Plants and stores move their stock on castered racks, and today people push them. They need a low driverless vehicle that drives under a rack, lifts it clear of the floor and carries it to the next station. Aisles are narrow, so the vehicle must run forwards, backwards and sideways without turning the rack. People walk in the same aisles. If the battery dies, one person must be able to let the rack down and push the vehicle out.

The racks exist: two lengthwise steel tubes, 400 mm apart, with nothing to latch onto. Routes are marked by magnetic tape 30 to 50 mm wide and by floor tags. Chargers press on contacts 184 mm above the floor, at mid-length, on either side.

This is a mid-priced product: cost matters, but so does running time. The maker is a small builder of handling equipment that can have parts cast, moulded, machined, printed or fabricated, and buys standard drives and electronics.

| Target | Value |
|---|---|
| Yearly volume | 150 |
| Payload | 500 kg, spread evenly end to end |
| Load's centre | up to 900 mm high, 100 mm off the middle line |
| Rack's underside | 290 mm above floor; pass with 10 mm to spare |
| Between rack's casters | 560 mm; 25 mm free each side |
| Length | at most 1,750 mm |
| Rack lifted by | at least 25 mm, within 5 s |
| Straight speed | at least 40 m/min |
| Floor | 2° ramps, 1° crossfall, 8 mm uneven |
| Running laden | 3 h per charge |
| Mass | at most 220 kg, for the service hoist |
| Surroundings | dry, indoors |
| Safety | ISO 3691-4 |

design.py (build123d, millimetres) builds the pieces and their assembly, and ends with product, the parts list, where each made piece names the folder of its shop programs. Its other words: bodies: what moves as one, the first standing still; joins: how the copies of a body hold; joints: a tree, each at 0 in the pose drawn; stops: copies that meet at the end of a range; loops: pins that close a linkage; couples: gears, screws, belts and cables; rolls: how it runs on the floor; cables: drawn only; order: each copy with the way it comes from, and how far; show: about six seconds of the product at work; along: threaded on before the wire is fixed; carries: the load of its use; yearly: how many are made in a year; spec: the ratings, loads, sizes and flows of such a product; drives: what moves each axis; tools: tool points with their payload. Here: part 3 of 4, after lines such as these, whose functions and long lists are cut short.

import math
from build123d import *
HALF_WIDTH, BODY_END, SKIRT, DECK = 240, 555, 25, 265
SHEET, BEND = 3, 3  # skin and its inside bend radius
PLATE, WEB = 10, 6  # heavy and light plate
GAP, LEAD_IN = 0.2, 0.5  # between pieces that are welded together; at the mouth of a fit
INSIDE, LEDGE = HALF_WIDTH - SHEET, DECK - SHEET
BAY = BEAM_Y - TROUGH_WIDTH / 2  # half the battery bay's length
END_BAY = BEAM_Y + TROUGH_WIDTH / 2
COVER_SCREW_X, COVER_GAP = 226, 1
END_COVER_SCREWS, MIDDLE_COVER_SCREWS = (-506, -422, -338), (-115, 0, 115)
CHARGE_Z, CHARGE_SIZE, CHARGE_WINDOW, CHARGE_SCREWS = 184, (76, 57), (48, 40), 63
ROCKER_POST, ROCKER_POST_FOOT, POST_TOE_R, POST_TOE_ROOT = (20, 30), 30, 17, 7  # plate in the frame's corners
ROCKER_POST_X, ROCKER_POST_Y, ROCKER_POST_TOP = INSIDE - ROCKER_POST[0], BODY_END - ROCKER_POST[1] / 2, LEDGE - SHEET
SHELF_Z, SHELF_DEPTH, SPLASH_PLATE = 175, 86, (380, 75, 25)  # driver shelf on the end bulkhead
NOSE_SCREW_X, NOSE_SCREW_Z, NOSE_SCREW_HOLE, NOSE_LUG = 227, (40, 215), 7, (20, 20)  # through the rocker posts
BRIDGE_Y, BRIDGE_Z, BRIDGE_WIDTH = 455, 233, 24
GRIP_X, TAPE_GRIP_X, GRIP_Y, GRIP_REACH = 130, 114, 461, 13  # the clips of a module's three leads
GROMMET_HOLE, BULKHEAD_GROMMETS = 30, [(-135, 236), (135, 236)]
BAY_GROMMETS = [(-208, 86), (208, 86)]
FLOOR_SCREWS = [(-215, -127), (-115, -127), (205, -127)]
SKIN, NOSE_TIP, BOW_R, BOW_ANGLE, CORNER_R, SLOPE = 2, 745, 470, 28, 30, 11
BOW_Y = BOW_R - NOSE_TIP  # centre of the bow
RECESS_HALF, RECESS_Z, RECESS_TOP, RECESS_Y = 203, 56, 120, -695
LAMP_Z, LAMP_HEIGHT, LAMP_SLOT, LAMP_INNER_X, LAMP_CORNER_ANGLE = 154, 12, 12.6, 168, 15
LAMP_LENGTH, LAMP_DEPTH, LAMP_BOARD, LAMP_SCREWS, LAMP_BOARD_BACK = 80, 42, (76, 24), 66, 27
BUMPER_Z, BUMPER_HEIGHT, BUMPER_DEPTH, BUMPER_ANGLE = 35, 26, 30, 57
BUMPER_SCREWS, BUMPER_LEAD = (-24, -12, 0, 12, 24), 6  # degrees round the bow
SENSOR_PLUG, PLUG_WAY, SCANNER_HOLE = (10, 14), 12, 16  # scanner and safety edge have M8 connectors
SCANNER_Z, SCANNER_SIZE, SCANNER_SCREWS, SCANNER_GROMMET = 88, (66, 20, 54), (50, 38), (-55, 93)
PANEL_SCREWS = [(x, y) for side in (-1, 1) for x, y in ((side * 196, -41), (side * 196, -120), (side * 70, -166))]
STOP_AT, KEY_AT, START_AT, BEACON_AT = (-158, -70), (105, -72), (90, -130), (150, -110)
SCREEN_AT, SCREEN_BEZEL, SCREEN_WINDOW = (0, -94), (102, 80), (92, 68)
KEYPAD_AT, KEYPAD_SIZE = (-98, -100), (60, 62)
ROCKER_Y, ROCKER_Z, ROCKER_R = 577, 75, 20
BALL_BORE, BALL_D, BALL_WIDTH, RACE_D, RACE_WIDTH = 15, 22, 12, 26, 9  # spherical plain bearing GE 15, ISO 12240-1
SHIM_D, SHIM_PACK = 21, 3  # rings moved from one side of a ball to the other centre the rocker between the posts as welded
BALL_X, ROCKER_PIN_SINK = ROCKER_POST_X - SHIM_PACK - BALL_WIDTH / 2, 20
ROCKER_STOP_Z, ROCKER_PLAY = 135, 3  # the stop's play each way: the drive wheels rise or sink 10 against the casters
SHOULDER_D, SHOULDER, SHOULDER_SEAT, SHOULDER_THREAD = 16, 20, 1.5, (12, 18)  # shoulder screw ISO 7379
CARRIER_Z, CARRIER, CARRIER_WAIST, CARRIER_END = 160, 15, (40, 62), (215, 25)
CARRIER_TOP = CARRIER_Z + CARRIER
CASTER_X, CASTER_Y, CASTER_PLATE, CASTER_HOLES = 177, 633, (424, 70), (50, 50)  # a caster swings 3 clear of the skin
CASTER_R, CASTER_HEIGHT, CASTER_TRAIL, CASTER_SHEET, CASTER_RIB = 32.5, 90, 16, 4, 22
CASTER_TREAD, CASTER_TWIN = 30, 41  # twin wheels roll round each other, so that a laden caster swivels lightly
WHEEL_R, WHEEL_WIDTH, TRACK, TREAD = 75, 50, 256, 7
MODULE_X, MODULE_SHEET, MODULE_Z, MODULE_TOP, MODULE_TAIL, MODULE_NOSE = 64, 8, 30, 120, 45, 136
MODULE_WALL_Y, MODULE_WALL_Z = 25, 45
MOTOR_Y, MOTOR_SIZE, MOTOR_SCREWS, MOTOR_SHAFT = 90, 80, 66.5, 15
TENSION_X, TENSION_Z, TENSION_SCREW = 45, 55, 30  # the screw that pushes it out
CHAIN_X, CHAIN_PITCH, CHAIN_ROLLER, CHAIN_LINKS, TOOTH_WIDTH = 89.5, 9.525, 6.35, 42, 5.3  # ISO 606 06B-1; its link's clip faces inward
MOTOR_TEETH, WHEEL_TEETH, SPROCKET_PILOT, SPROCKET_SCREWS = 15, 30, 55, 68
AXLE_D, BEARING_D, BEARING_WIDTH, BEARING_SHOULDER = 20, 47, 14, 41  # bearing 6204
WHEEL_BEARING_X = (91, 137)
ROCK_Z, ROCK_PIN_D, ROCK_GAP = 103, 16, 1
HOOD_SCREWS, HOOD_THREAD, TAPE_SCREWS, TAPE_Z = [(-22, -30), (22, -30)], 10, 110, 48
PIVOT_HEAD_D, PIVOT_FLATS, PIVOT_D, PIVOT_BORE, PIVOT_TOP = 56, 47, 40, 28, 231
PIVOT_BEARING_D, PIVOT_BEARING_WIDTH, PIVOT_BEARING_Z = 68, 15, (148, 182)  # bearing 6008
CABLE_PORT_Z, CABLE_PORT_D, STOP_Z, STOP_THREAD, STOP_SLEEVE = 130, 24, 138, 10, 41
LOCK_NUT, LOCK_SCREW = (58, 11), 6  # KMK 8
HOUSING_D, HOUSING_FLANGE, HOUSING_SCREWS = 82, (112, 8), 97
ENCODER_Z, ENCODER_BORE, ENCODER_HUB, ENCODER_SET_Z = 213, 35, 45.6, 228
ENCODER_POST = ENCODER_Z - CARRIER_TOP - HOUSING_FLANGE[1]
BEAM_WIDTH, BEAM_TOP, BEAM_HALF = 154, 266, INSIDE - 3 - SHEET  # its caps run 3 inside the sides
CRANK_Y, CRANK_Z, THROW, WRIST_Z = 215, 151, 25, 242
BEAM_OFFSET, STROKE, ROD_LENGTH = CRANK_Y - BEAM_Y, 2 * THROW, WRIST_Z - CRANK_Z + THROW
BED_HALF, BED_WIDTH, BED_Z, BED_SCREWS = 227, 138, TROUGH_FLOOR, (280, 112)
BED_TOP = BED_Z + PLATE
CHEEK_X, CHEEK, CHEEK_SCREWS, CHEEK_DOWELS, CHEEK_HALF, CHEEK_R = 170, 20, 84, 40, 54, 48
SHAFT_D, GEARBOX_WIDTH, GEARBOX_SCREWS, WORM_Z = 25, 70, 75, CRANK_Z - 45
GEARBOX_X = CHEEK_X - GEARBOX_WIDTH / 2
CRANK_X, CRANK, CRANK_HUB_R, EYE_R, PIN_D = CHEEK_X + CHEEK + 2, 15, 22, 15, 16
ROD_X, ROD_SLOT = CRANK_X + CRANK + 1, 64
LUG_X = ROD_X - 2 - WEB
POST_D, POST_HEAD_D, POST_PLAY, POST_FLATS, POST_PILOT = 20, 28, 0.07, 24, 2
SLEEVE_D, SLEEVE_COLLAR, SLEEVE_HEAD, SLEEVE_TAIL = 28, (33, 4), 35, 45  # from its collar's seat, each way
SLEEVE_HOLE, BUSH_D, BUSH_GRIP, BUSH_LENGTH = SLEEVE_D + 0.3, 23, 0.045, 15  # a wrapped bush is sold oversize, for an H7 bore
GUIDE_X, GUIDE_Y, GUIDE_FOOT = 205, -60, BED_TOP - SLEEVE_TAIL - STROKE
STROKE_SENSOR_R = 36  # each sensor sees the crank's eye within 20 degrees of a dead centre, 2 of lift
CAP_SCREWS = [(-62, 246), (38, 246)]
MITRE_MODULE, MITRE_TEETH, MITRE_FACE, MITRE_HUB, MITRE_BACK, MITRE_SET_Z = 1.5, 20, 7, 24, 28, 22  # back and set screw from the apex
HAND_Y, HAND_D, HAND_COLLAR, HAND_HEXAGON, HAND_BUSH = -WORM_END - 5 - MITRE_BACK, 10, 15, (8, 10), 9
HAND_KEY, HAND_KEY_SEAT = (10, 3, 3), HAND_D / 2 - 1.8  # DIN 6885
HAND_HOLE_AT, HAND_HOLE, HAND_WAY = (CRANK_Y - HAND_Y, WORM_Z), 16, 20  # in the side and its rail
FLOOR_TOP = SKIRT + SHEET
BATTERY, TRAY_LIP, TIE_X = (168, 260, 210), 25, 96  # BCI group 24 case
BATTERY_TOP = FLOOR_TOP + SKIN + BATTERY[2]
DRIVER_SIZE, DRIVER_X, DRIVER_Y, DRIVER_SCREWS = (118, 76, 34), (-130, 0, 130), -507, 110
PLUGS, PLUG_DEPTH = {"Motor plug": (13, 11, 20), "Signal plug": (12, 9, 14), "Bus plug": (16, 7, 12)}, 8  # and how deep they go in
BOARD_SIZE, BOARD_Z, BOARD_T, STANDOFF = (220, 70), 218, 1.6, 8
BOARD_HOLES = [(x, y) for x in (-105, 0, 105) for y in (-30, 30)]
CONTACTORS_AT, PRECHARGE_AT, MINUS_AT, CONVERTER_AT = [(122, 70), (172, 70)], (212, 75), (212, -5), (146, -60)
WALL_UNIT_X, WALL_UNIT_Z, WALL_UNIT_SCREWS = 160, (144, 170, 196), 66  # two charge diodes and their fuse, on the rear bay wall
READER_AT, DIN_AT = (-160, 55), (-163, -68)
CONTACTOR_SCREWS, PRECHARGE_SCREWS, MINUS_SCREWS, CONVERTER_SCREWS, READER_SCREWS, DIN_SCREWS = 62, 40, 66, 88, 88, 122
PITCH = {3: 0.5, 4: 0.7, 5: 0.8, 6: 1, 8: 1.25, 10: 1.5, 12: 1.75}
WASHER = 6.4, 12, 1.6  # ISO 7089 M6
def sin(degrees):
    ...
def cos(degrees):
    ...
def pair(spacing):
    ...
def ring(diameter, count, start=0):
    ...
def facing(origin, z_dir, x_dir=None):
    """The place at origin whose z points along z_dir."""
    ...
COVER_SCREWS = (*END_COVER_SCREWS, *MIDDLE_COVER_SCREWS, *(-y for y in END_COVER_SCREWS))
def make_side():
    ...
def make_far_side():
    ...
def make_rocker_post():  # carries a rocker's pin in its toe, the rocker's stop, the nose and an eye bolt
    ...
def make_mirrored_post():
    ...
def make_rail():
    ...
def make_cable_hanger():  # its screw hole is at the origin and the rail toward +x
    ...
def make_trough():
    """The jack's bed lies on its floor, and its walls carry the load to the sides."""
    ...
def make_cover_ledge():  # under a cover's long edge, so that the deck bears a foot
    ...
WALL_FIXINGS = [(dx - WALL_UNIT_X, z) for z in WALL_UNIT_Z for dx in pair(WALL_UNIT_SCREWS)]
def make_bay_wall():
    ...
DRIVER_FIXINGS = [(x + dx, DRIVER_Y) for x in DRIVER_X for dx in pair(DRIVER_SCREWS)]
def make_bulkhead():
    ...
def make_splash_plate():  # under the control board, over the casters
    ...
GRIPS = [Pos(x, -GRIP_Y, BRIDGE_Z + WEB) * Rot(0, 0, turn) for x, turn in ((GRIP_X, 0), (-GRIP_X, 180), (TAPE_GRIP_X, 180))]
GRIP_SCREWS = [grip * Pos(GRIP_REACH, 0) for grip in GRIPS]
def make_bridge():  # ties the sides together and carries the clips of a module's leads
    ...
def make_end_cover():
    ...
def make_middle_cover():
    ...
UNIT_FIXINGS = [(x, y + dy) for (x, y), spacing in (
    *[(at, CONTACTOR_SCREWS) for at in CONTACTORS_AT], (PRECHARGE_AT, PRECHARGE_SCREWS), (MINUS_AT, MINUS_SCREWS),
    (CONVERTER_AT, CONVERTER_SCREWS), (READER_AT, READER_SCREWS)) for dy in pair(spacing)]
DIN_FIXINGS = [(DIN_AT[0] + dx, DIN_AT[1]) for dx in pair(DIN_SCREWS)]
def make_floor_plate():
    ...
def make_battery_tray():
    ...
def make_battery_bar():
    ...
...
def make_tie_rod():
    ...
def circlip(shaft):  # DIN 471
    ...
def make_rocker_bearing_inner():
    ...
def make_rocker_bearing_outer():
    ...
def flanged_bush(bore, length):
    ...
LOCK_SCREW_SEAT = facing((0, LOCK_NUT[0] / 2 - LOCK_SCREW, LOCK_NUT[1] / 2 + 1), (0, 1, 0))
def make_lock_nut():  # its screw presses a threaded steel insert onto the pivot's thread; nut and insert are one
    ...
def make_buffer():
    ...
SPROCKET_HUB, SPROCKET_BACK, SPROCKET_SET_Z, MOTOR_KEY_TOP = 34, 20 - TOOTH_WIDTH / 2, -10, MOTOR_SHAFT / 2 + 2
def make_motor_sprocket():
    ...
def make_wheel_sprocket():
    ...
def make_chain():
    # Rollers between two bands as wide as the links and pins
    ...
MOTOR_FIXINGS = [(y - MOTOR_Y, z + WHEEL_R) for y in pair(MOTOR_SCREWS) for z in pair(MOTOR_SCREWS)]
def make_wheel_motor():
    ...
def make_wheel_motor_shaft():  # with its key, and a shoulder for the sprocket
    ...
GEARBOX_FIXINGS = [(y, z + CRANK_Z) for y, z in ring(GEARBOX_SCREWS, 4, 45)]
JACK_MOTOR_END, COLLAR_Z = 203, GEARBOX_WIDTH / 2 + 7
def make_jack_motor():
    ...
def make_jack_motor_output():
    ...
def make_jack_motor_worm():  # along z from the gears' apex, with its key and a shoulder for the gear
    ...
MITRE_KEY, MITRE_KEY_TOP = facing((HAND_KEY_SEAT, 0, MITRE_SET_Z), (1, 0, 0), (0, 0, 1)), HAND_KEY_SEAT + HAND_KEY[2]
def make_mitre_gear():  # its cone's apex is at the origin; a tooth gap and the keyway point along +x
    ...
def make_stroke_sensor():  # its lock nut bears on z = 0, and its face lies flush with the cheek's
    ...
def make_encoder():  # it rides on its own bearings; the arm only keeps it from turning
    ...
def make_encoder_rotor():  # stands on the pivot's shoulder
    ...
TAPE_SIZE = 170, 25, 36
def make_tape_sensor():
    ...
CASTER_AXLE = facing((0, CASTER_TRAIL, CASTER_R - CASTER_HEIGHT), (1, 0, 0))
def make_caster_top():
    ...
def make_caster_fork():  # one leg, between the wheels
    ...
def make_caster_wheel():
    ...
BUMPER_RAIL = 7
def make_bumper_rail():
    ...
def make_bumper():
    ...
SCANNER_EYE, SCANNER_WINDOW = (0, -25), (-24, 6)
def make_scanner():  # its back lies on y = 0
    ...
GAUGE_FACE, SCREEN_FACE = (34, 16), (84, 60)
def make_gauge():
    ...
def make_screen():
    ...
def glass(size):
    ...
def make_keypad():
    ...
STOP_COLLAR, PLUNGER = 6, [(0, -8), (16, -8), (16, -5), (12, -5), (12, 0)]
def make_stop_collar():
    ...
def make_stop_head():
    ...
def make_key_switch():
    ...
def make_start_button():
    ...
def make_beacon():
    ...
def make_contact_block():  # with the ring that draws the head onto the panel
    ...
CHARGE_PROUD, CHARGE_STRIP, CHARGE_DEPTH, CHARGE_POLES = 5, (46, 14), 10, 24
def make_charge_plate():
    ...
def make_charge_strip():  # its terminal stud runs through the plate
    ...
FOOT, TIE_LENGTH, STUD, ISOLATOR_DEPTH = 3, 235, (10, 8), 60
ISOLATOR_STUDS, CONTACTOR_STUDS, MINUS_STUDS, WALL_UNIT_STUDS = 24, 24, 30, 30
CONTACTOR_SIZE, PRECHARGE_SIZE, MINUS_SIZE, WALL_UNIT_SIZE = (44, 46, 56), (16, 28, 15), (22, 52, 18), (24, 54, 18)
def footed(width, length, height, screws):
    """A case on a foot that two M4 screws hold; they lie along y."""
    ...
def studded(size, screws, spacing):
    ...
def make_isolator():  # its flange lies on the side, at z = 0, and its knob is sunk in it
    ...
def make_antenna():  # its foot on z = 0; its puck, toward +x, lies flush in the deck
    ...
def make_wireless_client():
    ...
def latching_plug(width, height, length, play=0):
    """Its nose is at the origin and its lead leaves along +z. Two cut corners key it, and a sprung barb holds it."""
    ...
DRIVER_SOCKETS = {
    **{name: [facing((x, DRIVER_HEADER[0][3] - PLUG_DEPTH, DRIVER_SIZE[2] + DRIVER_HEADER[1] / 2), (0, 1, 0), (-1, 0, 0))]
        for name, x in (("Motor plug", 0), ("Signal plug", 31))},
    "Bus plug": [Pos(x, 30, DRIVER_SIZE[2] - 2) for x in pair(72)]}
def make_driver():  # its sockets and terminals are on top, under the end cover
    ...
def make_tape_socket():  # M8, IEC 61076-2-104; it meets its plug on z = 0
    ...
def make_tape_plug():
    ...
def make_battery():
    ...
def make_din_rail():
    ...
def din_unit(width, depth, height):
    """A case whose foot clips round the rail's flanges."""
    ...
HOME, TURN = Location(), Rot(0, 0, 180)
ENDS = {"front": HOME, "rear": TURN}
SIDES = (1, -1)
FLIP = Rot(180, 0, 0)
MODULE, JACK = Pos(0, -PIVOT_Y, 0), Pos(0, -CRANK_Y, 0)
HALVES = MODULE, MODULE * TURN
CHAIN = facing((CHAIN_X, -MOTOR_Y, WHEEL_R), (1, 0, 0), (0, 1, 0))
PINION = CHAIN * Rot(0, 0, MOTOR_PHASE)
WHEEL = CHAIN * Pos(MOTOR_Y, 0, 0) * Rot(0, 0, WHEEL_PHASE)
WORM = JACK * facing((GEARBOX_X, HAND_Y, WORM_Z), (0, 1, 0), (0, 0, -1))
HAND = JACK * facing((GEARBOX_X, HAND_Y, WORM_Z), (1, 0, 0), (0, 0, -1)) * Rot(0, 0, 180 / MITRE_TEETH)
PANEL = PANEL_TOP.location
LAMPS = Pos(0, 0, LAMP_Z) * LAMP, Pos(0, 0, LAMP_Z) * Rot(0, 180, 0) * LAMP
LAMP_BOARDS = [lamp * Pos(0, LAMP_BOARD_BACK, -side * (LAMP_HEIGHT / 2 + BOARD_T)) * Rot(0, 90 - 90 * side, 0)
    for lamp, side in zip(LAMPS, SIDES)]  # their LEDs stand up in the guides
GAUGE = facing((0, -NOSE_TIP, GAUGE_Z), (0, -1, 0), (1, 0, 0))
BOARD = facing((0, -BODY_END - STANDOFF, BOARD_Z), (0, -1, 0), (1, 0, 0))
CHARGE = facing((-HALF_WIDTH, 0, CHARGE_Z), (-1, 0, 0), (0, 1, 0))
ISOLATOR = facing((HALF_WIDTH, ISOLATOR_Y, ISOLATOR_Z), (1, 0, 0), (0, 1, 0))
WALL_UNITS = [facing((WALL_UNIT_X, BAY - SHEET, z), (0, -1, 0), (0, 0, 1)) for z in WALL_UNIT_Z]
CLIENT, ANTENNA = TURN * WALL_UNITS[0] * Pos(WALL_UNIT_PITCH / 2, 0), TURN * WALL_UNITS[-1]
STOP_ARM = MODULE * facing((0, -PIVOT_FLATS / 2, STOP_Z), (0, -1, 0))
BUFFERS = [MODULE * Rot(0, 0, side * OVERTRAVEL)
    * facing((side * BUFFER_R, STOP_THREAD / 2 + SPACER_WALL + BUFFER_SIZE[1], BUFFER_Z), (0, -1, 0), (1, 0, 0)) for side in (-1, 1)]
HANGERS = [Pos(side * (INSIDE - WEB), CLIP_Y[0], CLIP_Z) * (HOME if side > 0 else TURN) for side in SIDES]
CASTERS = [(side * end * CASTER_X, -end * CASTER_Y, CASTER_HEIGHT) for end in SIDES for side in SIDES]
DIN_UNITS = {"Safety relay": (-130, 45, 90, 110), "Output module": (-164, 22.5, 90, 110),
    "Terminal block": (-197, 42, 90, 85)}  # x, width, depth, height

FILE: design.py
DRIVERS = [Pos(x, DRIVER_Y, SHELF_Z + SHEET) for x in DRIVER_X]
LEAD_Z = BRIDGE_Z + WEB + GRIP_BAND + MOTOR_LEAD / 2
TAPE_COUPLING = facing((TAPE_GRIP_X, 12 - GRIP_Y, LEAD_Z), (0, 1, 0))
DRIVER_TOP, CRANK_PIN_Z = SHELF_Z + SHEET + DRIVER_SIZE[2], CRANK_Z - THROW


def halves(*places):
    return [half * place for half in HALVES for place in places]


def on_axle(*xs):
    return halves(*[facing((x, 0, WHEEL_R), (1, 0, 0)) for x in xs])


def outward(x, z, y=0):
    """A place on each side of the jack, its z pointing out and its x up."""
    return [JACK * facing((side * x, y, z), (side, 0, 0), (0, 0, 1)) for side in SIDES]


def inward(x, y=ROCKER_Y, z=ROCKER_Z):
    """A place on each side of the rocker, its z pointing in."""
    return [facing((side * x, -y, z), (-side, 0, 0)) for side in SIDES]


def guides(z):
    return [JACK * Pos(side * GUIDE_X, GUIDE_Y, z) for side in SIDES]


def grid(spacing):
    return [(x, y) for x in pair(spacing[0]) for y in pair(spacing[1])]


SLEEVES = guides(BED_TOP)
MOTOR_WASHERS = halves(*[facing((MODULE_X + MODULE_SHEET, y, z), (1, 0, 0)) for y, z in MOTOR_FIXINGS])
NOSE_WASHERS = [facing((side * NOSE_SCREW_X, ROCKER_POST[1] - BODY_END, z), (0, 1, 0)) for side in SIDES for z in NOSE_SCREW_Z]
TENSIONERS = halves(facing((TENSION_X, MOTOR_SIZE / 2 - MOTOR_Y, TENSION_Z), (0, 1, 0)))  # where each screw's tip meets its motor

# Each piece's places in the front half; the rear half has the same, turned.
EACH_END = {
    "Rail": [HOME],
    "Rocker post": [HOME],
    "Mirrored post": [HOME],
    "Trough": [JACK],
    "Bay wall": [HOME],
    "Bulkhead": [HOME],
    "Splash plate": [Pos(0, -BODY_END, SHELF_Z)],
    "Bridge": [Pos(0, -BRIDGE_Y, BRIDGE_Z)],
    "Cover ledge": [Pos(0, y, LEDGE - WEB / 2) for y in (WEB / 2 - BAY, -END_BAY - WEB / 2, WEB / 2 + SHEET - BODY_END)],
    "Side nut": [Pos(-COVER_SCREW_X, y, LEDGE - SHEET) * FLIP for y in COVER_SCREWS] + [
        CHARGE * Pos(x, 0, -SHEET) * FLIP for x in pair(CHARGE_SCREWS)],
    "Wall nut": [facing((x, -BAY, z), (0, -1, 0)) for x, z in WALL_FIXINGS],
    "Wall screw": [facing((x, SHEET + FOOT - BAY, z), (0, 1, 0)) for x, z in WALL_FIXINGS],
    "Floor nut": [Pos(x, y, FLOOR_TOP + SHEET) for x, y in FLOOR_SCREWS],
    "Shelf nut": [Pos(x, y, SHELF_Z) * FLIP for x, y in DRIVER_FIXINGS],
    "Cable grip": GRIPS,
    "Grip screw": [place * Pos(0, 0, 2 * GRIP_BAND) for place in GRIP_SCREWS],
    "Tape socket": [TAPE_COUPLING],
    "Tape plug": [TAPE_COUPLING],
    "Cable hanger": HANGERS,
    "Hanger screw": [hanger * facing((-SHEET, 0, 0), (-1, 0, 0)) for hanger in HANGERS],
    "Grommet": [facing((x, y, z), (0, -1, 0)) for y, places in ((-BAY, BAY_GROMMETS), (-BODY_END, BULKHEAD_GROMMETS))
        for x, z in places],
    "End cover": [Pos(0, 0, LEDGE)],
    "Cover screw": [Pos(side * COVER_SCREW_X, y, DECK) for side in SIDES for y in END_COVER_SCREWS] + [Pos(-COVER_SCREW_X, y, DECK)
        for y in MIDDLE_COVER_SCREWS],
    "Floor screw": [Pos(x, y, SKIRT) * FLIP for x, y in FLOOR_SCREWS],
    "Charge plate": [CHARGE],
    "Charge strip": [CHARGE * Pos(0, y, CHARGE_PROUD) for y in pair(CHARGE_POLES)],
    "Charge screw": [CHARGE * Pos(x, 0, CHARGE_PROUD) for x in pair(CHARGE_SCREWS)],
    "Tie rod nut": [Pos(TIE_X, 0, SKIRT) * FLIP],
    "Tie rod": [Pos(TIE_X, 0, SKIRT - 4 + TIE_LENGTH)],
    "Tie nut": [Pos(TIE_X, 0, BATTERY_TOP + WEB)],
    "Driver": DRIVERS,
    **{name: [driver * DRIVER_SOCKETS[name][0] for driver in DRIVERS] for name in ("Motor plug", "Signal plug")},
    "Bus plug": [driver * socket for driver in DRIVERS for socket in DRIVER_SOCKETS["Bus plug"]][1:],
    "Driver screw": [Pos(x, y, SHELF_Z + SHEET + FOOT) for x, y in DRIVER_FIXINGS],
    "Control board": [BOARD],
    "Board post": [BOARD * Pos(x, y, -STANDOFF) for x, y in BOARD_HOLES],
    "Board screw": [BOARD * Pos(x, y, BOARD_T) for x, y in BOARD_HOLES],

    "Nose wrap": [HOME],
    "Nose top": [NOSE_TOP.location],
    "Recess plate": [Pos(0, 0, RECESS_Z - SKIN), Pos(0, 0, RECESS_TOP)],
    "Recess wall": [Pos(0, RECESS_Y, 0)],
    "Nose lug": [facing((side * NOSE_SCREW_X, -BODY_END - WEB / 2, z), (0, 1, 0), (side, 0, 0)) for side in SIDES for z in NOSE_SCREW_Z],
    "Nose washer": NOSE_WASHERS,
    "Nose screw": [washer * Pos(0, 0, WASHER[2]) for washer in NOSE_WASHERS],
    "Panel nut": [NOSE_TOP.location * Pos(x, y, -SHEET) * FLIP for x, y in PANEL_SCREWS],
    "Lamp nut": [board * Pos(x, 0, BOARD_T + LAMP_HEIGHT + SHEET) for board in LAMP_BOARDS for x in pair(LAMP_SCREWS)],
    "Lamp shelf": [Pos(0, 0, (LAMP_HEIGHT + SHEET) / 2) * lamp for lamp in LAMPS],
    "Light guide": list(LAMPS),
    "Lamp board": LAMP_BOARDS,
    "Lamp screw": [board * Pos(x, 0, 0) * FLIP for board in LAMP_BOARDS for x in pair(LAMP_SCREWS)],
    "Gauge": [GAUGE],
    "Gauge face": [GAUGE * Pos(0, 0, 2)],

    "Scanner": [Pos(0, RECESS_Y, SCANNER_Z)],
    "Scanner window": [Pos(SCANNER_EYE[0], RECESS_Y + SCANNER_EYE[1], SCANNER_Z + SCANNER_WINDOW[0])],
    "Scanner screw": [facing((x, RECESS_Y + SKIN, SCANNER_Z + z), (0, 1, 0)) for x, z in grid(SCANNER_SCREWS)],
    "Scanner grommet": [facing((SCANNER_GROMMET[0], RECESS_Y, SCANNER_GROMMET[1]), (0, -1, 0))],
    "Bumper rail": [Pos(0, BOW_Y, BUMPER_Z)],
    "Bumper": [Pos(0, BOW_Y, BUMPER_Z)],
    "Bumper screw": [facing((*on_bow(a, SKIN + 0.02), BUMPER_Z), (-sin(a), cos(a), 0)) for a in BUMPER_SCREWS],
    "Control panel": [NOSE_TOP.location],
    "Panel screw": [PANEL * Pos(x, y, 0) for x, y in PANEL_SCREWS],
    "Stop collar": [PANEL * Pos(*STOP_AT)],
    "Stop head": [PANEL * Pos(*STOP_AT, STOP_COLLAR)],
    "Key switch": [PANEL * Pos(*KEY_AT)],
    "Start button": [PANEL * Pos(*START_AT)],
    "Beacon": [PANEL * Pos(*BEACON_AT)],
    "Contact block": [PANEL * Pos(*at, -SHEET) for at in (STOP_AT, KEY_AT, START_AT, BEACON_AT)],
    "Screen": [PANEL * Pos(*SCREEN_AT)],
    "Screen face": [PANEL * Pos(*SCREEN_AT, 4.5)],
    "Keypad": [PANEL * Pos(*KEYPAD_AT)],

    "Rocker arm": [HOME],
    "Mirrored arm": [HOME],
    "Rocker bearing inner": inward(BALL_X),
    "Rocker bearing outer": inward(BALL_X),
    "Rocker pin": inward(INSIDE),
    "Rocker shims": inward(ROCKER_POST_X) + inward(BALL_X - BALL_WIDTH / 2),
    "Rocker circlip": inward(INSIDE - ROCKER_GROOVE - 0.05),
    "Rocker screw": inward(ROCKER_POST_X + SHOULDER_SEAT, ROCKER_POST_Y, ROCKER_STOP_Z),
    "Caster plate": [Pos(0, -CASTER_Y, CASTER_HEIGHT)],
    "Caster rib": [Pos(0, -CASTER_Y, CASTER_HEIGHT + PLATE)],
    "Carrier": [MODULE * Pos(0, 0, CARRIER_Z)],
    "Stop lug": BUFFERS,
    "Buffer": BUFFERS,

    "Module side": halves(HOME),
    "Module wall": halves(HOME),
    "Motor hood": halves(HOME),
    "Hood screw": halves(*[Pos(x, y, MODULE_TOP + SKIN) for x, y in HOOD_SCREWS]),
    "Hood nut": halves(*[facing((x, HOOD_FRONT + SKIN, TAPE_Z), (0, 1, 0)) for x in pair(TAPE_SCREWS)]),
    "Tape sensor": halves(Pos(0, HOOD_FRONT, TAPE_Z)),  # one leads the axle, whichever way the vehicle runs
    "Tape screw": halves(*[facing((x, HOOD_FRONT - TAPE_SIZE[1], TAPE_Z), (0, -1, 0)) for x in pair(TAPE_SCREWS)]),
    "Wheel motor": halves(HOME),
    "Wheel motor shaft": halves(PINION),
    "Motor washer": MOTOR_WASHERS,
    "Motor bolt": [washer * Pos(0, 0, WASHER[2]) for washer in MOTOR_WASHERS],
    "Tension screw": [tip * Pos(0, 0, TENSION_SCREW) for tip in TENSIONERS],
    "Tension nut": halves(facing((TENSION_X, -MODULE_WALL_Y - PLATE, TENSION_Z), (0, -1, 0))),
    "Motor sprocket": halves(PINION),
    "Sprocket set screw": halves(PINION * facing((MOTOR_KEY_TOP + 8, 0, SPROCKET_SET_Z), (1, 0, 0))),
    "Chain": halves(CHAIN),
    "Wheel sprocket": halves(WHEEL),
    "Sprocket screw": halves(*[WHEEL * Pos(x, y, -TOOTH_WIDTH / 2) * FLIP for x, y in ring(SPROCKET_SCREWS, 4)]),
    "Wheel hub": halves(WHEEL * Pos(0, 0, TRACK / 2 - CHAIN_X)),
    "Tyre": halves(WHEEL * Pos(0, 0, TRACK / 2 - CHAIN_X)),
    "Wheel bearing inner": on_axle(*WHEEL_BEARING_X),
    "Wheel bearing outer": on_axle(*WHEEL_BEARING_X),
    "Axle": on_axle(0)[:1],
    "Axle spacer": on_axle(MODULE_X + MODULE_SHEET),
    "Bearing spacer": on_axle(WHEEL_BEARING_X[0] + BEARING_WIDTH),
    "End washer": on_axle(WHEEL_BEARING_X[1] + BEARING_WIDTH),
    "End screw": on_axle(WHEEL_BEARING_X[1] + BEARING_WIDTH + SHEET),
    "Rocking pin": [MODULE * facing((0, 0, ROCK_Z), (0, 1, 0))],
    "Rocking bush": halves(facing((0, -PIVOT_FLATS / 2, ROCK_Z), (0, -1, 0))),
    "Rocking circlip": halves(facing((0, -ROCK_GROOVE - 0.05, ROCK_Z), (0, -1, 0), (1, 0, 0))),
    "Pivot": [MODULE],
    "Pivot liner": [MODULE * facing((0, 0, PIVOT_TOP), (0, 0, -1))],
    "Port bush": halves(facing((PIVOT_HEAD_D / 2, 0, CABLE_PORT_Z), (-1, 0, 0))),
    "Stop sleeve": [STOP_ARM],
    "Stop screw": [STOP_ARM * Pos(0, 0, STOP_SLEEVE)],
    "Pivot bearing inner": [MODULE * Pos(0, 0, z) for z in PIVOT_BEARING_Z],
    "Pivot bearing outer": [MODULE * Pos(0, 0, z) for z in PIVOT_BEARING_Z],
    "Pivot spacer": [MODULE * Pos(0, 0, PIVOT_BEARING_Z[0] + PIVOT_BEARING_WIDTH)],
    "Lock nut": [MODULE * Pos(0, 0, PIVOT_NUT_Z)],
    "Lock nut screw": [MODULE * Pos(0, 0, PIVOT_NUT_Z) * LOCK_SCREW_SEAT * Pos(0, 0, LOCK_SCREW)],
    "Pivot housing": [MODULE],
    "Housing screw": [MODULE * Pos(x, y, CARRIER_TOP + HOUSING_FLANGE[1]) for x, y in ring(HOUSING_SCREWS, 4, 45)],
    "Encoder": [MODULE * Pos(0, 0, ENCODER_Z)],
    "Encoder rotor": [MODULE],
    "Encoder set screw": [MODULE * facing((0, (ENCODER_BORE - 0.06) / 2 + 5, ENCODER_SET_Z), (0, 1, 0))],
    "Encoder post": [MODULE * Pos(x, 0, CARRIER_TOP + HOUSING_FLANGE[1]) for x in pair(HOUSING_SCREWS)],
    "Encoder screw": [MODULE * Pos(x, 0, ENCODER_Z + 2) for x in pair(HOUSING_SCREWS)],

    "Jack bed": [JACK * Pos(0, 0, BED_Z)],
    "Guide sleeve": SLEEVES,
    "Guide bush": [sleeve * mouth * Pos(0, 0, -LEAD_IN - BUSH_LENGTH) for sleeve in SLEEVES
        for mouth in (Pos(0, 0, SLEEVE_HEAD), Pos(0, 0, -SLEEVE_TAIL) * FLIP)],
    "Bed screw": [JACK * Pos(x, y + BEAM_OFFSET, BED_TOP) for x, y in grid(BED_SCREWS)],
    "Drive cheek": [JACK * facing((CHEEK_X + CHEEK, 0, CRANK_Z), (1, 0, 0), (0, 1, 0))],
    "Sensor cheek": [JACK * facing((-CHEEK_X - CHEEK, 0, CRANK_Z), (-1, 0, 0), (0, -1, 0))],
    "Cheek screw": [JACK * Pos(x, y, BED_TOP) for x, y in grid((2 * CHEEK_X + CHEEK, CHEEK_SCREWS))],
    "Cheek dowel": [JACK * Pos(x, y, BED_Z - 10) for x, y in grid((2 * CHEEK_X + CHEEK, CHEEK_DOWELS))],
    "Crank bearing inner": outward(SHAFT_SHOULDER, CRANK_Z),
    "Crank bearing outer": outward(SHAFT_SHOULDER, CRANK_Z),
    "Crank shim": outward(CHEEK_X + CHEEK, CRANK_Z),
    "Crankshaft": outward(0, CRANK_Z)[:1],
    "Drive key": [JACK * Pos(GEARBOX_X, 0, CRANK_Z + DRIVE_KEY_SEAT)],
    "Crank key": [JACK * Pos(side * CRANK_KEY_X, 0, CRANK_Z + CRANK_KEY_SEAT) for side in SIDES],
    "Jack motor": [JACK],
    "Jack motor output": outward(GEARBOX_X, CRANK_Z)[:1],
    "Jack motor worm": [WORM],
    "Mitre gear": [WORM, HAND],
    "Mitre set screw": [gear * facing((MITRE_KEY_TOP + 5, 0, MITRE_SET_Z), (1, 0, 0)) for gear in (WORM, HAND)],
    "Hand shaft": [HAND],
    "Hand key": [HAND * MITRE_KEY],
    "Hand bush": [JACK * facing((CHEEK_X + CHEEK / 2 + x, HAND_Y, WORM_Z), (x, 0, 0)) for x in pair(CHEEK)],
    "Hand circlip": [HAND * Pos(0, 0, HAND_GROOVE + 0.05)],
    "Hole plug": [facing((-HALF_WIDTH, *HAND_HOLE_AT), (-1, 0, 0))],
    "Collar set screw": [JACK * facing((GEARBOX_X - COLLAR_Z, -SHAFT_D / 2 - 9.99, CRANK_Z), (0, -1, 0))],
    "Gearbox screw": [JACK * facing((CHEEK_X + CHEEK - CAP_SEAT[1], y, z), (1, 0, 0)) for y, z in GEARBOX_FIXINGS],
    "Crank": outward(CRANK_X, CRANK_Z),
    "Crank set screw": [JACK * Pos(side * (CRANK_X + CRANK / 2), 0, CRANK_Z + CRANK_KEY_SEAT + CRANK_KEY[2] + 10) for side in SIDES],
    "Crank pin": outward(CRANK_X, CRANK_PIN_Z),
    "Rod shim": outward(CRANK_X + CRANK, CRANK_PIN_Z),
    "Crank circlip": outward(CRANK_X + PIN_GROOVE + 0.05, CRANK_PIN_Z),
    "Rod": outward(ROD_X, CRANK_PIN_Z),
    "Rod bush": [rod * Pos(x, 0, 0) for rod in outward(ROD_X, CRANK_PIN_Z) for x in (0, ROD_LENGTH)],
    "Stroke sensor": [JACK * facing((-CHEEK_X, 0, CRANK_Z + z), (1, 0, 0), (0, 1, 0)) for z in pair(2 * STROKE_SENSOR_R)],
    "Beam": [JACK],
    "Beam end": [JACK * Pos(x, 0, 0) for x in (BEAM_HALF - WEB, -BEAM_HALF)],
    "Beam lug": [JACK * turn * Pos(LUG_X, 0, 0) for turn in (HOME, TURN)],
    "Rod saddle": [JACK * Pos(x, 0, 0) for x in pair(2 * ROD_X + PLATE)],
    "Wrist pin": outward(LUG_X, WRIST_Z),
    "Beam cap": [JACK * facing((side * BEAM_HALF, BEAM_OFFSET, CAP_SCREWS[0][1]), (side, 0, 0), (0, side, 0)) for side in SIDES],
    "Cap screw": [place for y, z in CAP_SCREWS for place in outward(BEAM_HALF + SHEET, z, y)],
    "Beam pad": [JACK * Pos(0, BEAM_OFFSET, BEAM_TOP)],
    "Guide post": guides(0),
    "Guide screw": guides(BEAM_TOP),
}
PLACES = {name: [end * place for end in ENDS.values() for place in places] for name, places in EACH_END.items()} | {
    "Side": [HOME],
    "Far side": [TURN],
    "Middle cover": [Pos(0, 0, LEDGE)],
    "Floor plate": [Pos(0, 0, SKIRT)],
    "Battery tray": [Pos(0, 0, FLOOR_TOP)],
    "Battery": [Pos(0, 0, FLOOR_TOP + SKIN)],
    "Battery bar": [Pos(0, 0, BATTERY_TOP)],
    "Contactor": [Pos(*at, FLOOR_TOP) for at in CONTACTORS_AT],
    "Precharge resistor": [Pos(*PRECHARGE_AT, FLOOR_TOP)],
    "Isolator": [ISOLATOR],
    "Isolator nut": [ISOLATOR * Pos(x, 0, -SHEET) * FLIP for x in pair(CHARGE_SCREWS)],
    "Isolator screw": [ISOLATOR * Pos(x, 0, CHARGE_PROUD) for x in pair(CHARGE_SCREWS)],
    "Antenna": [ANTENNA],
    "Wireless client": [CLIENT],
    "Charge diode": WALL_UNITS[:2],
    "Charge fuse": WALL_UNITS[2:],
    "Minus bar": [Pos(*MINUS_AT, FLOOR_TOP)],
    "Converter": [Pos(*CONVERTER_AT, FLOOR_TOP)],
    "Tag reader": [Pos(*READER_AT, FLOOR_TOP)],
    "Unit screw": [Pos(x, y, FLOOR_TOP + FOOT) for x, y in UNIT_FIXINGS],
    "Unit nut": [Pos(x, y, SKIRT) * FLIP for x, y in UNIT_FIXINGS + DIN_FIXINGS],
    "DIN rail": [Pos(*DIN_AT, FLOOR_TOP)],
    "DIN screw": [Pos(x, y, FLOOR_TOP + 1) for x, y in DIN_FIXINGS],
    **{name: [Pos(x, DIN_AT[1], FLOOR_TOP)] for name, (x, *_) in DIN_UNITS.items()},
    **{name: [Pos(*at) for at in CASTERS] for name in ("Caster top", "Caster fork")},
    "Caster wheel": [Pos(*at) * CASTER_AXLE * Pos(0, 0, z) for at in CASTERS for z in pair(CASTER_TWIN)],
    "Caster screw": [Pos(*at) * Pos(x, y, -CASTER_SHEET) * FLIP for at in CASTERS for x, y in grid(CASTER_HOLES)],
}
SCREWS = {  # head, thread, length; all that go into metal, and the tie rods' feet, are set with medium threadlocker
    "Hanger screw": ("button", 5, 8), "Cover screw": ("sunk", 4, 10), "Floor screw": ("button", 5, 10),
    "Charge screw": ("sunk", 4, 12), "Isolator screw": ("sunk", 4, 12), "Driver screw": ("cap", 4, 10), "Board screw": ("button", 3, 6),
    "Grip screw": ("button", 4, 10), "Nose screw": ("cap", 6, 40), "Lamp screw": ("button", 4, 20), "Scanner screw": ("button", 4, 8),
    "Bumper screw": ("button", 4, 8), "Panel screw": ("button", 4, 10), "Hood screw": ("button", 5, 10), "Tape screw": ("cap", 4, 30),
    "Sprocket set screw": ("set", 5, 8), "Sprocket screw": ("button", 6, 16), "End screw": ("button", 8, 16),
    "Stop screw": ("cap", STOP_THREAD, 50), "Housing screw": ("cap", 6, 20), "Encoder screw": ("button", 4, 8),
    "Encoder set screw": ("set", 4, 5), "Bed screw": ("cap", 6, 20), "Cheek screw": ("cap", 8, 25), "Gearbox screw": ("cap", 6, 25),
    "Collar set screw": ("set", 6, 10), "Crank set screw": ("set", 6, 10), "Cap screw": ("sunk", 4, 10),
    "Guide screw": ("button", 8, 16), "Unit screw": ("cap", 4, 10), "Wall screw": ("cap", 4, 10), "DIN screw": ("button", 4, 8),
    "Caster screw": ("button", 8, 16), "Mitre set screw": ("set", 4, 5),
}
NUTS = {"Side nut": 4, "Wall nut": 4, "Floor nut": 5, "Shelf nut": 4, "Panel nut": 4, "Lamp nut": 4, "Hood nut": 4, "Unit nut": 4,
    "Isolator nut": 4, "Tie rod nut": 6}  # clinch nuts


def placed(name, piece):
    return [place * piece for place in PLACES[name]]


def screwed(name):
    head, d, length = SCREWS[name]
    return placed(name, screw(d, length, head))


def clinched(name):
    return placed(name, clinch_nut(NUTS[name]))


if __name__ == "__main__":
    assembly = Compound(children=[
        *placed("Side", make_side()),  # Side
        *placed("Far side", make_far_side()),  # Far side
        *placed("Rail", make_rail()),  # Rail
        *placed("Rocker post", make_rocker_post()),  # Rocker post
        *placed("Mirrored post", make_mirrored_post()),  # Mirrored post
        *placed("Trough", make_trough()),  # Trough
        *placed("Bay wall", make_bay_wall()),  # Bay wall
        *placed("Bulkhead", make_bulkhead()),  # Bulkhead
        *placed("Splash plate", make_splash_plate()),  # Splash plate
        *placed("Bridge", make_bridge()),  # Bridge
        *placed("Cover ledge", make_cover_ledge()),  # Cover ledge
        *clinched("Side nut"),  # Side nut
        *clinched("Wall nut"),  # Wall nut
        *clinched("Floor nut"),  # Floor nut
        *clinched("Shelf nut"),  # Shelf nut
        *placed("Cable grip", make_cable_grip()),  # Cable grip
        *screwed("Grip screw"),  # Grip screw
        *placed("Cable hanger", make_cable_hanger()),  # Cable hanger
        *screwed("Hanger screw"),  # Hanger screw
        *placed("Grommet", grommet(GROMMET_HOLE, 24, 33, SHEET)),  # Grommet
        *placed("End cover", make_end_cover()),  # End cover
        *screwed("Cover screw"),  # Cover screw
        *screwed("Floor screw"),  # Floor screw
        *placed("Charge plate", make_charge_plate()),  # Charge plate
        *placed("Charge strip", make_charge_strip()),  # Charge strip
        *screwed("Charge screw"),  # Charge screw
        *clinched("Tie rod nut"),  # Tie rod nut
        *placed("Tie rod", make_tie_rod()),  # Tie rod
        *placed("Tie nut", make_tie_nut()),  # Tie nut
        *placed("Driver", make_driver()),  # Driver
        *screwed("Driver screw"),  # Driver screw
        *placed("Motor plug", latching_plug(*PLUGS["Motor plug"])),  # Motor plug
        *placed("Signal plug", latching_plug(*PLUGS["Signal plug"])),  # Signal plug
        *placed("Bus plug", latching_plug(*PLUGS["Bus plug"])),  # Bus plug
        *placed("Tape socket", make_tape_socket()),  # Tape socket
        *placed("Tape plug", make_tape_plug()),  # Tape plug
        *placed("Control board", make_control_board()),  # Control board
        *placed("Board post", standoff(3, 5.5, STANDOFF, 6)),  # Board post
        *screwed("Board screw"),  # Board screw
        *placed("Nose wrap", make_nose_wrap()),  # Nose wrap
        *placed("Nose top", make_nose_top()),  # Nose top
        *placed("Recess plate", make_recess_plate()),  # Recess plate
        *placed("Recess wall", make_recess_wall()),  # Recess wall
        *placed("Nose lug", make_nose_lug()),  # Nose lug
        *placed("Nose washer", tube(*WASHER)),  # Nose washer
        *screwed("Nose screw"),  # Nose screw
        *clinched("Panel nut"),  # Panel nut
        *clinched("Lamp nut"),  # Lamp nut
        *placed("Lamp shelf", make_lamp_shelf()),  # Lamp shelf
        *placed("Light guide", make_light_guide()),  # Light guide
        *placed("Lamp board", make_lamp_board()),  # Lamp board
        *screwed("Lamp screw"),  # Lamp screw
        *placed("Gauge", make_gauge()),  # Gauge
        *placed("Gauge face", glass(GAUGE_FACE)),  # Gauge face
        *placed("Scanner", make_scanner()),  # Scanner
        *placed("Scanner window", tube(44, 48, SCANNER_WINDOW[1] - SCANNER_WINDOW[0])),  # Scanner window
        *screwed("Scanner screw"),  # Scanner screw
        *placed("Scanner grommet", grommet(SCANNER_HOLE, PLUG_WAY, 20, SKIN)),  # Scanner grommet
        *placed("Bumper rail", make_bumper_rail()),  # Bumper rail
        *placed("Bumper", make_bumper()),  # Bumper
        *screwed("Bumper screw"),  # Bumper screw
        *placed("Control panel", make_control_panel()),  # Control panel
        *screwed("Panel screw"),  # Panel screw
        *placed("Stop collar", make_stop_collar()),  # Stop collar
        *placed("Stop head", make_stop_head()),  # Stop head
        *placed("Key switch", make_key_switch()),  # Key switch
        *placed("Start button", make_start_button()),  # Start button
        *placed("Beacon", make_beacon()),  # Beacon
        *placed("Contact block", make_contact_block()),  # Contact block
        *placed("Screen", make_screen()),  # Screen
        *placed("Screen face", glass(SCREEN_FACE)),  # Screen face
        *placed("Keypad", make_keypad()),  # Keypad
        *placed("Rocker arm", make_rocker_arm()),  # Rocker arm
        *placed("Mirrored arm", make_mirrored_arm()),  # Mirrored arm
        *placed("Rocker bearing inner", make_rocker_bearing_inner()),  # Rocker bearing inner
        *placed("Rocker bearing outer", make_rocker_bearing_outer()),  # Rocker bearing outer
        *placed("Rocker pin", make_rocker_pin()),  # Rocker pin
        *placed("Rocker shims", tube(BALL_BORE + 0.1, SHIM_D, SHIM_PACK)),  # Rocker shims
        *placed("Rocker circlip", circlip(BALL_BORE)),  # Rocker circlip
        *placed("Rocker screw", make_shoulder_screw()),  # Rocker screw
        *placed("Caster plate", make_caster_plate()),  # Caster plate
        *placed("Caster rib", make_caster_rib()),  # Caster rib
        *placed("Carrier", make_carrier()),  # Carrier
        *placed("Stop lug", make_stop_lug()),  # Stop lug
        *placed("Buffer", make_buffer()),  # Buffer
        *placed("Module side", make_module_side()),  # Module side
        *placed("Module wall", make_module_wall()),  # Module wall
        *placed("Motor hood", make_motor_hood()),  # Motor hood
        *screwed("Hood screw"),  # Hood screw
        *clinched("Hood nut"),  # Hood nut
        *placed("Tape sensor", make_tape_sensor()),  # Tape sensor
        *screwed("Tape screw"),  # Tape screw
        *placed("Wheel motor", make_wheel_motor()),  # Wheel motor
        *placed("Wheel motor shaft", make_wheel_motor_shaft()),  # Wheel motor shaft
        *placed("Motor washer", tube(*WASHER)),  # Motor washer
        *placed("Motor bolt", hex_bolt(MOTOR_BOLT)),  # Motor bolt
        *placed("Tension screw", hex_bolt(TENSION_SCREW)),  # Tension screw
        *placed("Tension nut", nut(6, 10, 3)),  # Tension nut
        *placed("Motor sprocket", make_motor_sprocket()),  # Motor sprocket
        *screwed("Sprocket set screw"),  # Sprocket set screw
        *placed("Chain", make_chain()),  # Chain
        *placed("Wheel sprocket", make_wheel_sprocket()),  # Wheel sprocket
        *screwed("Sprocket screw"),  # Sprocket screw
        *placed("Wheel hub", make_wheel_hub()),  # Wheel hub
        *placed("Tyre", make_tyre()),  # Tyre
        *placed("Wheel bearing inner", tube(AXLE_D, 28.6, BEARING_WIDTH)),  # Wheel bearing inner
        *placed("Wheel bearing outer", tube(29.2, BEARING_D, BEARING_WIDTH)),  # Wheel bearing outer
        *placed("Axle", make_axle()),  # Axle
        *placed("Axle spacer", make_axle_spacer()),  # Axle spacer
        *placed("Bearing spacer", make_bearing_spacer()),  # Bearing spacer
        *placed("End washer", make_end_washer()),  # End washer
        *screwed("End screw"),  # End screw
        *placed("Rocking pin", make_rocking_pin()),  # Rocking pin
        *placed("Rocking bush", flanged_bush(ROCK_PIN_D, 17)),  # Rocking bush
        *placed("Rocking circlip", circlip(ROCK_PIN_D)),  # Rocking circlip
        *placed("Pivot", make_pivot()),  # Pivot
        *placed("Pivot liner", make_pivot_liner()),  # Pivot liner
        *placed("Port bush", make_port_bush()),  # Port bush
        *placed("Stop sleeve", make_stop_sleeve()),  # Stop sleeve
        *screwed("Stop screw"),  # Stop screw
        *placed("Pivot bearing inner", tube(PIVOT_D, 49.4, PIVOT_BEARING_WIDTH)),  # Pivot bearing inner
        *placed("Pivot bearing outer", tube(50, PIVOT_BEARING_D, PIVOT_BEARING_WIDTH)),  # Pivot bearing outer
        *placed("Pivot spacer", make_pivot_spacer()),  # Pivot spacer
        *placed("Lock nut", make_lock_nut()),  # Lock nut
        *placed("Lock nut screw", screw(LOCK_SCREW, LOCK_SCREW, "set")),  # Lock nut screw
        *placed("Pivot housing", make_pivot_housing()),  # Pivot housing
        *screwed("Housing screw"),  # Housing screw
        *placed("Encoder", make_encoder()),  # Encoder
        *placed("Encoder rotor", make_encoder_rotor()),  # Encoder rotor
        *screwed("Encoder set screw"),  # Encoder set screw
        *placed("Encoder post", standoff(4, 7, ENCODER_POST, 8)),  # Encoder post
        *screwed("Encoder screw"),  # Encoder screw
        *placed("Jack bed", make_jack_bed()),  # Jack bed
        *placed("Guide sleeve", make_guide_sleeve()),  # Guide sleeve
        *placed("Guide bush", tube(POST_D, BUSH_D + BUSH_GRIP, BUSH_LENGTH)),  # Guide bush
        *screwed("Bed screw"),  # Bed screw
        *placed("Drive cheek", make_drive_cheek()),  # Drive cheek
        *placed("Sensor cheek", make_sensor_cheek()),  # Sensor cheek
        *screwed("Cheek screw"),  # Cheek screw
        *placed("Cheek dowel", dowel(6, 20)),  # Cheek dowel
        *placed("Crank bearing inner", tube(AXLE_D, 28.6, BEARING_WIDTH)),  # Crank bearing inner
        *placed("Crank bearing outer", tube(29.2, BEARING_D, BEARING_WIDTH)),  # Crank bearing outer
        *placed("Crank shim", tube(AXLE_D, 28, 2)),  # Crank shim
        *placed("Crankshaft", make_crankshaft()),  # Crankshaft
        *placed("Drive key", key(*DRIVE_KEY)),  # Drive key
        *placed("Crank key", square_key(*CRANK_KEY)),  # Crank key
        *placed("Jack motor", make_jack_motor()),  # Jack motor
        *placed("Jack motor output", make_jack_motor_output()),  # Jack motor output
        *placed("Jack motor worm", make_jack_motor_worm()),  # Jack motor worm
        *placed("Mitre gear", make_mitre_gear()),  # Mitre gear
        *screwed("Mitre set screw"),  # Mitre set screw
        *placed("Hand shaft", make_hand_shaft()),  # Hand shaft
        *placed("Hand key", key(*HAND_KEY)),  # Hand key
        *placed("Hand bush", flanged_bush(HAND_D, HAND_BUSH)),  # Hand bush
        *placed("Hand circlip", circlip(HAND_D)),  # Hand circlip
        *placed("Hole plug", make_hole_plug()),  # Hole plug
        *screwed("Collar set screw"),  # Collar set screw
        *screwed("Gearbox screw"),  # Gearbox screw
        *placed("Crank", make_crank()),  # Crank
        *screwed("Crank set screw"),  # Crank set screw
        *placed("Crank pin", make_crank_pin()),  # Crank pin
        *placed("Rod shim", tube(PIN_D + 0.1, 22, 0.5)),  # Rod shim
        *placed("Crank circlip", circlip(PIN_D)),  # Crank circlip
        *placed("Rod", make_rod()),  # Rod
        *placed("Rod bush", tube(PIN_D, PIN_D + 2, PLATE)),  # Rod bush
        *placed("Stroke sensor", make_stroke_sensor()),  # Stroke sensor
        *placed("Beam", make_beam()),  # Beam
        *placed("Beam end", make_beam_end()),  # Beam end
        *placed("Beam lug", make_beam_lug()),  # Beam lug
        *placed("Rod saddle", make_rod_saddle()),  # Rod saddle
        *placed("Wrist pin", make_wrist_pin()),  # Wrist pin
        *placed("Beam cap", make_beam_cap()),  # Beam cap
        *screwed("Cap screw"),  # Cap screw
        *placed("Beam pad", make_beam_pad()),  # Beam pad
        *placed("Guide post", make_guide_post()),  # Guide post
        *screwed("Guide screw"),  # Guide screw
        *placed("Middle cover", make_middle_cover()),  # Middle cover
        *placed("Floor plate", make_floor_plate()),  # Floor plate
        *placed("Battery tray", make_battery_tray()),  # Battery tray

        *placed("Battery", make_battery()),  # Battery
        *placed("Battery bar", make_battery_bar()),  # Battery bar
        *placed("Contactor", studded(CONTACTOR_SIZE, CONTACTOR_SCREWS, CONTACTOR_STUDS)),  # Contactor
        *placed("Precharge resistor", footed(*PRECHARGE_SIZE, PRECHARGE_SCREWS)),  # Precharge resistor
        *placed("Isolator", make_isolator()),  # Isolator
        *clinched("Isolator nut"),  # Isolator nut
        *screwed("Isolator screw"),  # Isolator screw
        *placed("Antenna", make_antenna()),  # Antenna
        *placed("Wireless client", make_wireless_client()),  # Wireless client
        *placed("Charge diode", studded(WALL_UNIT_SIZE, WALL_UNIT_SCREWS, WALL_UNIT_STUDS)),  # Charge diode
        *placed("Charge fuse", studded(WALL_UNIT_SIZE, WALL_UNIT_SCREWS, WALL_UNIT_STUDS)),  # Charge fuse
        *screwed("Wall screw"),  # Wall screw
        *placed("Minus bar", studded(MINUS_SIZE, MINUS_SCREWS, MINUS_STUDS)),  # Minus bar
        *placed("Converter", footed(74, 74, 32, CONVERTER_SCREWS)),  # Converter
        *placed("Tag reader", footed(76, 76, 30, READER_SCREWS)),  # Tag reader
        *screwed("Unit screw"),  # Unit screw
        *clinched("Unit nut"),  # Unit nut
        *placed("DIN rail", make_din_rail()),  # DIN rail
        *screwed("DIN screw"),  # DIN screw
        *placed("Safety relay", din_unit(*DIN_UNITS["Safety relay"][1:])),  # Safety relay
        *placed("Output module", din_unit(*DIN_UNITS["Output module"][1:])),  # Output module
        *placed("Terminal block", din_unit(*DIN_UNITS["Terminal block"][1:])),  # Terminal block
        *placed("Caster top", make_caster_top()),  # Caster top
        *placed("Caster fork", make_caster_fork()),  # Caster fork
        *placed("Caster wheel", make_caster_wheel()),  # Caster wheel
        *screwed("Caster screw"),  # Caster screw
    ])


# ---------------------------------------------------------------- product

def made(material, finish, **more):
    return {"material": material, "finish": finish, **more}


def bought(name, material, finish, grams, *threads, **more):
    return {"bought": name, "material": material, "finish": finish, "grams": grams, **({"threads": list(threads)} if threads else {}),
        **more}


def thread(d, start, end, male=False, pitch=None):
    return {"male": male, "d": d, "pitch": pitch or PITCH[d], "from": list(start), "to": list(end)}


def post_threads(d, length, stud):
    return thread(d, (0, 0, -1.5 * PITCH[d]), (0, 0, -stud), True), thread(d, (0, 0, length), (0, 0, length - stud))


STEEL, YELLOW, BLACK, ZINC = "mild steel S235", "#f5c810 paint", "black paint", "zinc steel"
ALUMINIUM, SHEET_ALUMINIUM = "aluminium 6061-T6", "aluminium 5052-H32"
MADE = {
    **{name: made(STEEL, YELLOW) for name in (
        "Side", "Far side", "Rail", "Rocker post", "Mirrored post", "Trough", "Bay wall", "Bulkhead", "Splash plate", "Bridge",
        "Cover ledge", "End cover", "Middle cover", "Nose wrap", "Nose top", "Recess plate", "Recess wall", "Nose lug", "Lamp shelf")},
    **{name: made(STEEL, BLACK)
        for name in ("Floor plate", "Battery tray", "Module side", "Module wall", "Beam", "Beam end", "Beam lug", "Rod saddle")},
    **{name: made(STEEL, ZINC) for name in (
        "Cable hanger", "Battery bar", "Rocker arm", "Mirrored arm", "Caster plate", "Caster rib", "Carrier", "Stop lug", "Guide sleeve",
        "Jack bed", "Rod", "End washer")},
    **{name: made(ALUMINIUM, "aluminium") for name in ("Wheel hub", "Pivot housing", "Drive cheek", "Sensor cheek")},
    **{name: made("steel C45", "blackened steel")
        for name in ("Axle", "Rocker pin", "Rocking pin", "Crankshaft", "Crank", "Crank pin", "Wrist pin", "Hand shaft")},
    **{name: made("free-cutting steel 11SMnPb30", "blackened steel")
        for name in ("Axle spacer", "Bearing spacer", "Pivot spacer", "Stop sleeve")},
    "Pivot": made("steel C45", "blackened steel",
        threads=[thread(PIVOT_D, (0, 0, PIVOT_THREAD[0]), (0, 0, PIVOT_THREAD[1]), True, PIVOT_PITCH)]),
    "Guide post": made("steel C45", "chrome"),
    "Tyre": made("TPU", "#2b2b2e plastic"),
    "Motor hood": made(SHEET_ALUMINIUM, "aluminium"),
    "Control panel": made(SHEET_ALUMINIUM, BLACK),
    "Light guide": made("acrylic", "#cdb8ff plastic"),
    "Beam cap": made(STEEL, "#1d1f26 paint"),
    **{name: made("acetal (POM)", "white plastic") for name in ("Pivot liner", "Port bush")},
    "Beam pad": made("rubber NBR", "black rubber"),
    "Lamp board": made("FR4", "white"),
    "Control board": made("FR4", "green"),
}
WHEEL_MOTOR = "brushless gear motor 24 V 200 W, 80 mm, gearbox 15:1, 200 rpm, 9 N m, spring brake with hand release, and encoder"
JACK_MOTOR = ("brushless worm gear motor 24 V 200 W, gearbox 300:1, spring brake, 10 rpm, 80 N m rated, 120 N m peak, hollow shaft 25, "
    "second worm end 10")
CASTER = "twin-wheel AGV swivel castor, top plate 68 x 68, two wheels 65 x 30 polyurethane, 350 kg"
ENCODER = "absolute hollow-shaft encoder 24 V, with its own ball bearings and torque arm, bore 35, 14 bit, RS-485, two cam outputs"
LOCK_UNIT = "bearing lock nut KMK 8, M40 x 1.5, 58 x 11, with steel locking insert and its M6 grub screw"
ROCKER_BEARING = "spherical plain bearing GE 15 C, 15 x 26 x 12, PTFE lined, 44 kN static, tilts 8 degrees"
PIVOT_BEARING = "ball bearing 6008-2RS, 40 x 68 x 15"
SCANNER = "laser obstacle scanner 24 V 3 W, 180 degrees, 3 m, two stop outputs, four field inputs, RS-485, M8 plug"
EDGE = "rubber safety edge 26 x 30 on an aluminium rail, bent R470, two break contacts, M8 socket"
GAUGE_UNIT, SCREEN_UNIT = "battery display 24 V 0.5 W, 48 x 36, RS-485, clip-in", "touch screen 3.5 inch, 24 V 3 W, RS-485, clip-in"
STOP_UNIT, CHARGE_UNIT = "low emergency stop head 22 mm, 36 mm mushroom, twist release", "charging contact plate, 2 poles, 50 A"
LINED_STRIP = "mild steel strip with sintered bronze and PTFE lining"
BARREL = thread(22, (0, 0, -1), (0, 0, -14), True, 1.5)
BOUGHT = {
    **{name: {"bought": f'{dict(cap="ISO4762", button="ISO7380", sunk="ISO10642", set="ISO4026")[head]} M{d}x{length}'}
        for name, (head, d, length) in SCREWS.items()},
    **{f"{use} bearing {part}": {"bought": "BEARING 6204"} for use in ("Wheel", "Crank") for part in ("inner", "outer")},
    "Tie rod": {"bought": f"ROD M6x{TIE_LENGTH}"},
    "Tie nut": {"bought": "ISO7040 M6"},
    **{name: {"bought": f"CLINCH M{d}"} for name, d in NUTS.items()},
    **{name: {"bought": "ISO7089 M6"} for name in ("Motor washer", "Nose washer")},
    "Motor bolt": {"bought": f"ISO4017 M6x{MOTOR_BOLT}"},
    "Tension screw": {"bought": f"ISO4017 M6x{TENSION_SCREW}"},
    "Tension nut": {"bought": "ISO4035 M6"},
    "Rocker screw": bought("shoulder screw ISO 7379, 16 x 20, M12, grade 12.9", "alloy steel", "blackened steel", 78,
        thread(SHOULDER_THREAD[0], (0, 0, -4), (0, 0, -SHOULDER_THREAD[1]), True)),
    "Rocker bearing inner": bought(ROCKER_BEARING, "bearing steel", "chrome", 16),
    "Rocker bearing outer": bought(ROCKER_BEARING, "bearing steel", "steel", 11),
    "Rocker shims": bought("pack of shim rings 15 x 21 x 3, of 0.2 to 1 each, steel, DIN 988", "steel", "steel", 4),
    "Rocker circlip": bought("shaft circlip DIN 471 15 x 1, groove 14.3 x 1.1", "spring steel", "blackened spring steel", 0.7,
        flexible=True),
    "Cheek dowel": {"bought": "ISO2338 6x20"},
    "Pivot bearing inner": bought(PIVOT_BEARING, "bearing steel", "steel", 70),
    "Pivot bearing outer": bought(PIVOT_BEARING, "bearing steel", "steel", 120),
    "Lock nut": bought(LOCK_UNIT, "steel", "steel", 110, thread(PIVOT_D, (0, 0, 0), (0, 0, LOCK_NUT[1]), pitch=PIVOT_PITCH)),
    "Lock nut screw": bought(LOCK_UNIT, "steel", "blackened steel", 1),
    "Rocking bush": bought("flanged plain bush 16 x 18 x 17, flange 24, plastic", "filled pa6 with solid lubricant",
        "dark grey plastic", 1.7),
    "Rod bush": bought("wrapped composite bush 16 x 18 x 10", LINED_STRIP, "tin-plated steel", 4),
    "Guide bush": bought("wrapped composite bush 20 x 23 x 15", LINED_STRIP, "tin-plated steel", 11.4),
    **{name: bought("shaft circlip DIN 471 16 x 1, groove 15.2 x 1.1", "spring steel", "blackened spring steel", 0.76, flexible=True)
        for name in ("Rocking circlip", "Crank circlip")},
    "Crank shim": bought("shim ring 20 x 28 x 2, steel, DIN 988", "steel", "steel", 4.7),
    "Rod shim": bought("shim ring 16 x 22 x 0.5, steel, DIN 988", "steel", "steel", 0.7),
    "Drive key": bought("parallel key DIN6885 A 8 x 7 x 50, steel C45", "steel C45", "bright steel", 21),
    "Crank key": bought("square-ended parallel key DIN6885 B 6 x 6 x 14, steel C45", "steel C45", "bright steel", 4),
    "Buffer": bought("rubber buffer 20 x 15, one M6 stud", "rubber", "black rubber", 11, thread(6, (0, 0, 0), (0, 0, -PLATE), True)),
    "Cable grip": bought("nylon P-clip 10 mm, 10 wide, M4, black", "pa6", "black plastic", 0.9, flexible=True),
    "Grommet": bought("rubber grommet for a 30 mm hole, 30 x 24, 3 mm panel", "rubber", "black rubber", 4, flexible=True),
    "Scanner grommet": bought("rubber grommet for a 16 mm hole, 16 x 12, 2 mm panel", "rubber", "black rubber", 1.2, flexible=True),
    "Board post": bought("male-female hexagon standoff M3 x 8 + 6, 5.5 across flats, brass", "brass", "brass", 1.8,
        *post_threads(3, STANDOFF, 6)),
    "Encoder post": bought(f"male-female hexagon standoff M4 x {ENCODER_POST} + 8, 7 across flats, brass", "brass", "brass", 11,
        *post_threads(4, ENCODER_POST, 8)),
    "Wheel motor": bought(WHEEL_MOTOR, "aluminium", "#30343a paint", 2800,
        *[thread(6, (MODULE_X, y, z), (MODULE_X - 12, y, z)) for y, z in MOTOR_FIXINGS]),
    "Wheel motor shaft": bought(WHEEL_MOTOR, "steel", "steel", 50),
    "Motor sprocket": bought("sprocket 06B-1, 15 teeth, bore 15, keyway 5, 20 long", "steel C45", "steel", 135,
        thread(5, (SPROCKET_HUB / 2, 0, SPROCKET_SET_Z), (MOTOR_KEY_TOP + 0.3, 0, SPROCKET_SET_Z))),
    "Wheel sprocket": bought("plate sprocket 06B-1, 30 teeth, bore 55, four bolt holes", "steel C45", "steel", 150),
    "Chain": bought(f"roller chain 06B-1, simplex, {CHAIN_LINKS} pitches", "steel", "grey steel", 165),
    "Encoder": bought(ENCODER, "aluminium", "#2a5db0 paint", 120),
    "Encoder rotor": bought(ENCODER, "steel", "steel", 90,
        thread(4, (0, ENCODER_HUB / 2, ENCODER_SET_Z), (0, ENCODER_BORE / 2, ENCODER_SET_Z))),
    "Tape sensor": bought("magnetic tape sensor 24 V 1 W, 16 points, RS-485", "aluminium", "#2a5db0 paint", 260),
    "Jack motor": bought(JACK_MOTOR, "aluminium", "#7d8791 paint", 3650,
        *[thread(6, (CHEEK_X, y, z), (CHEEK_X - 14, y, z)) for y, z in GEARBOX_FIXINGS]),
    "Jack motor output": bought(JACK_MOTOR, "steel", "steel", 870, thread(6, (0, 45 / 2, -COLLAR_Z), (0, SHAFT_D / 2, -COLLAR_Z))),
    "Jack motor worm": bought(JACK_MOTOR, "steel", "steel", 130),
    "Mitre gear": bought("mitre gear, module 1.5, 20 teeth, bore 10, keyway 3, greased", "steel C45", "blackened steel", 52,
        thread(4, (MITRE_HUB / 2, 0, MITRE_SET_Z), (HAND_D / 2, 0, MITRE_SET_Z))),
    "Hand key": bought("parallel key DIN6885 A 3 x 3 x 10, steel C45", "steel C45", "bright steel", 0.7),
    "Hand bush": bought("flanged composite bush 10 x 12 x 9, flange 18", LINED_STRIP, "tin-plated steel", 3),
    "Hand circlip": bought("shaft circlip DIN 471 10 x 1, groove 9.6 x 1.1", "spring steel", "blackened spring steel", 0.4, flexible=True),
    "Hole plug": bought("hole plug 16 mm, flat head 20, panel 0.8 to 3.2", "pa66", "#f5c810 plastic", 0.95),
    "Stroke sensor": bought("flush inductive proximity sensor M12 x 1, 24 V, PNP make, 4 mm, with lock nut", "brass", "nickel", 30,
        thread(12, (0, 0, 0), (0, 0, -CHEEK), True, 1)),
    "Caster top": bought(CASTER, "zinc steel", ZINC, 200),
    "Caster fork": bought(CASTER, "zinc steel", ZINC, 300),
    "Caster wheel": bought(CASTER, "polyurethane", "#2b2b2e plastic", 265),
    "Bumper rail": bought(EDGE, "aluminium", "aluminium", 150,
        *[thread(4, (BOW_R * sin(a), -BOW_R * cos(a), 0), ((BOW_R + BUMPER_RAIL) * sin(a), -(BOW_R + BUMPER_RAIL) * cos(a), 0))
            for a in BUMPER_SCREWS]),
    "Bumper": bought(EDGE, "rubber EPDM", "black rubber", 220),
    "Scanner": bought(SCANNER, "pc", "black plastic", 230, *[thread(4, (x, 0, z), (x, -8, z)) for x, z in grid(SCANNER_SCREWS)]),
    "Scanner window": bought(SCANNER, "pc", "#4a4546 plastic", 10),
    "Gauge": bought(GAUGE_UNIT, "abs", "#0c2a14 plastic", 30),
    "Gauge face": bought(GAUGE_UNIT, "pc", "#3fe08a plastic", 1),
    "Screen": bought(SCREEN_UNIT, "abs", "#2c2c30 plastic", 200),
    "Screen face": bought(SCREEN_UNIT, "glass", "#5d6066 plastic", 12),
    "Keypad": bought("membrane keypad 3 x 4, self-adhesive", "pet", "#e8d8d2 plastic", 8),
    "Stop collar": bought(STOP_UNIT, "pa6", "grey plastic", 14, BARREL),
    "Stop head": bought(STOP_UNIT, "pa6", "#8a1410 plastic", 13),
    "Key switch": bought("key switch head 22 mm, 3 positions (off, run, push), with key", "pa6", "black plastic", 35, BARREL),
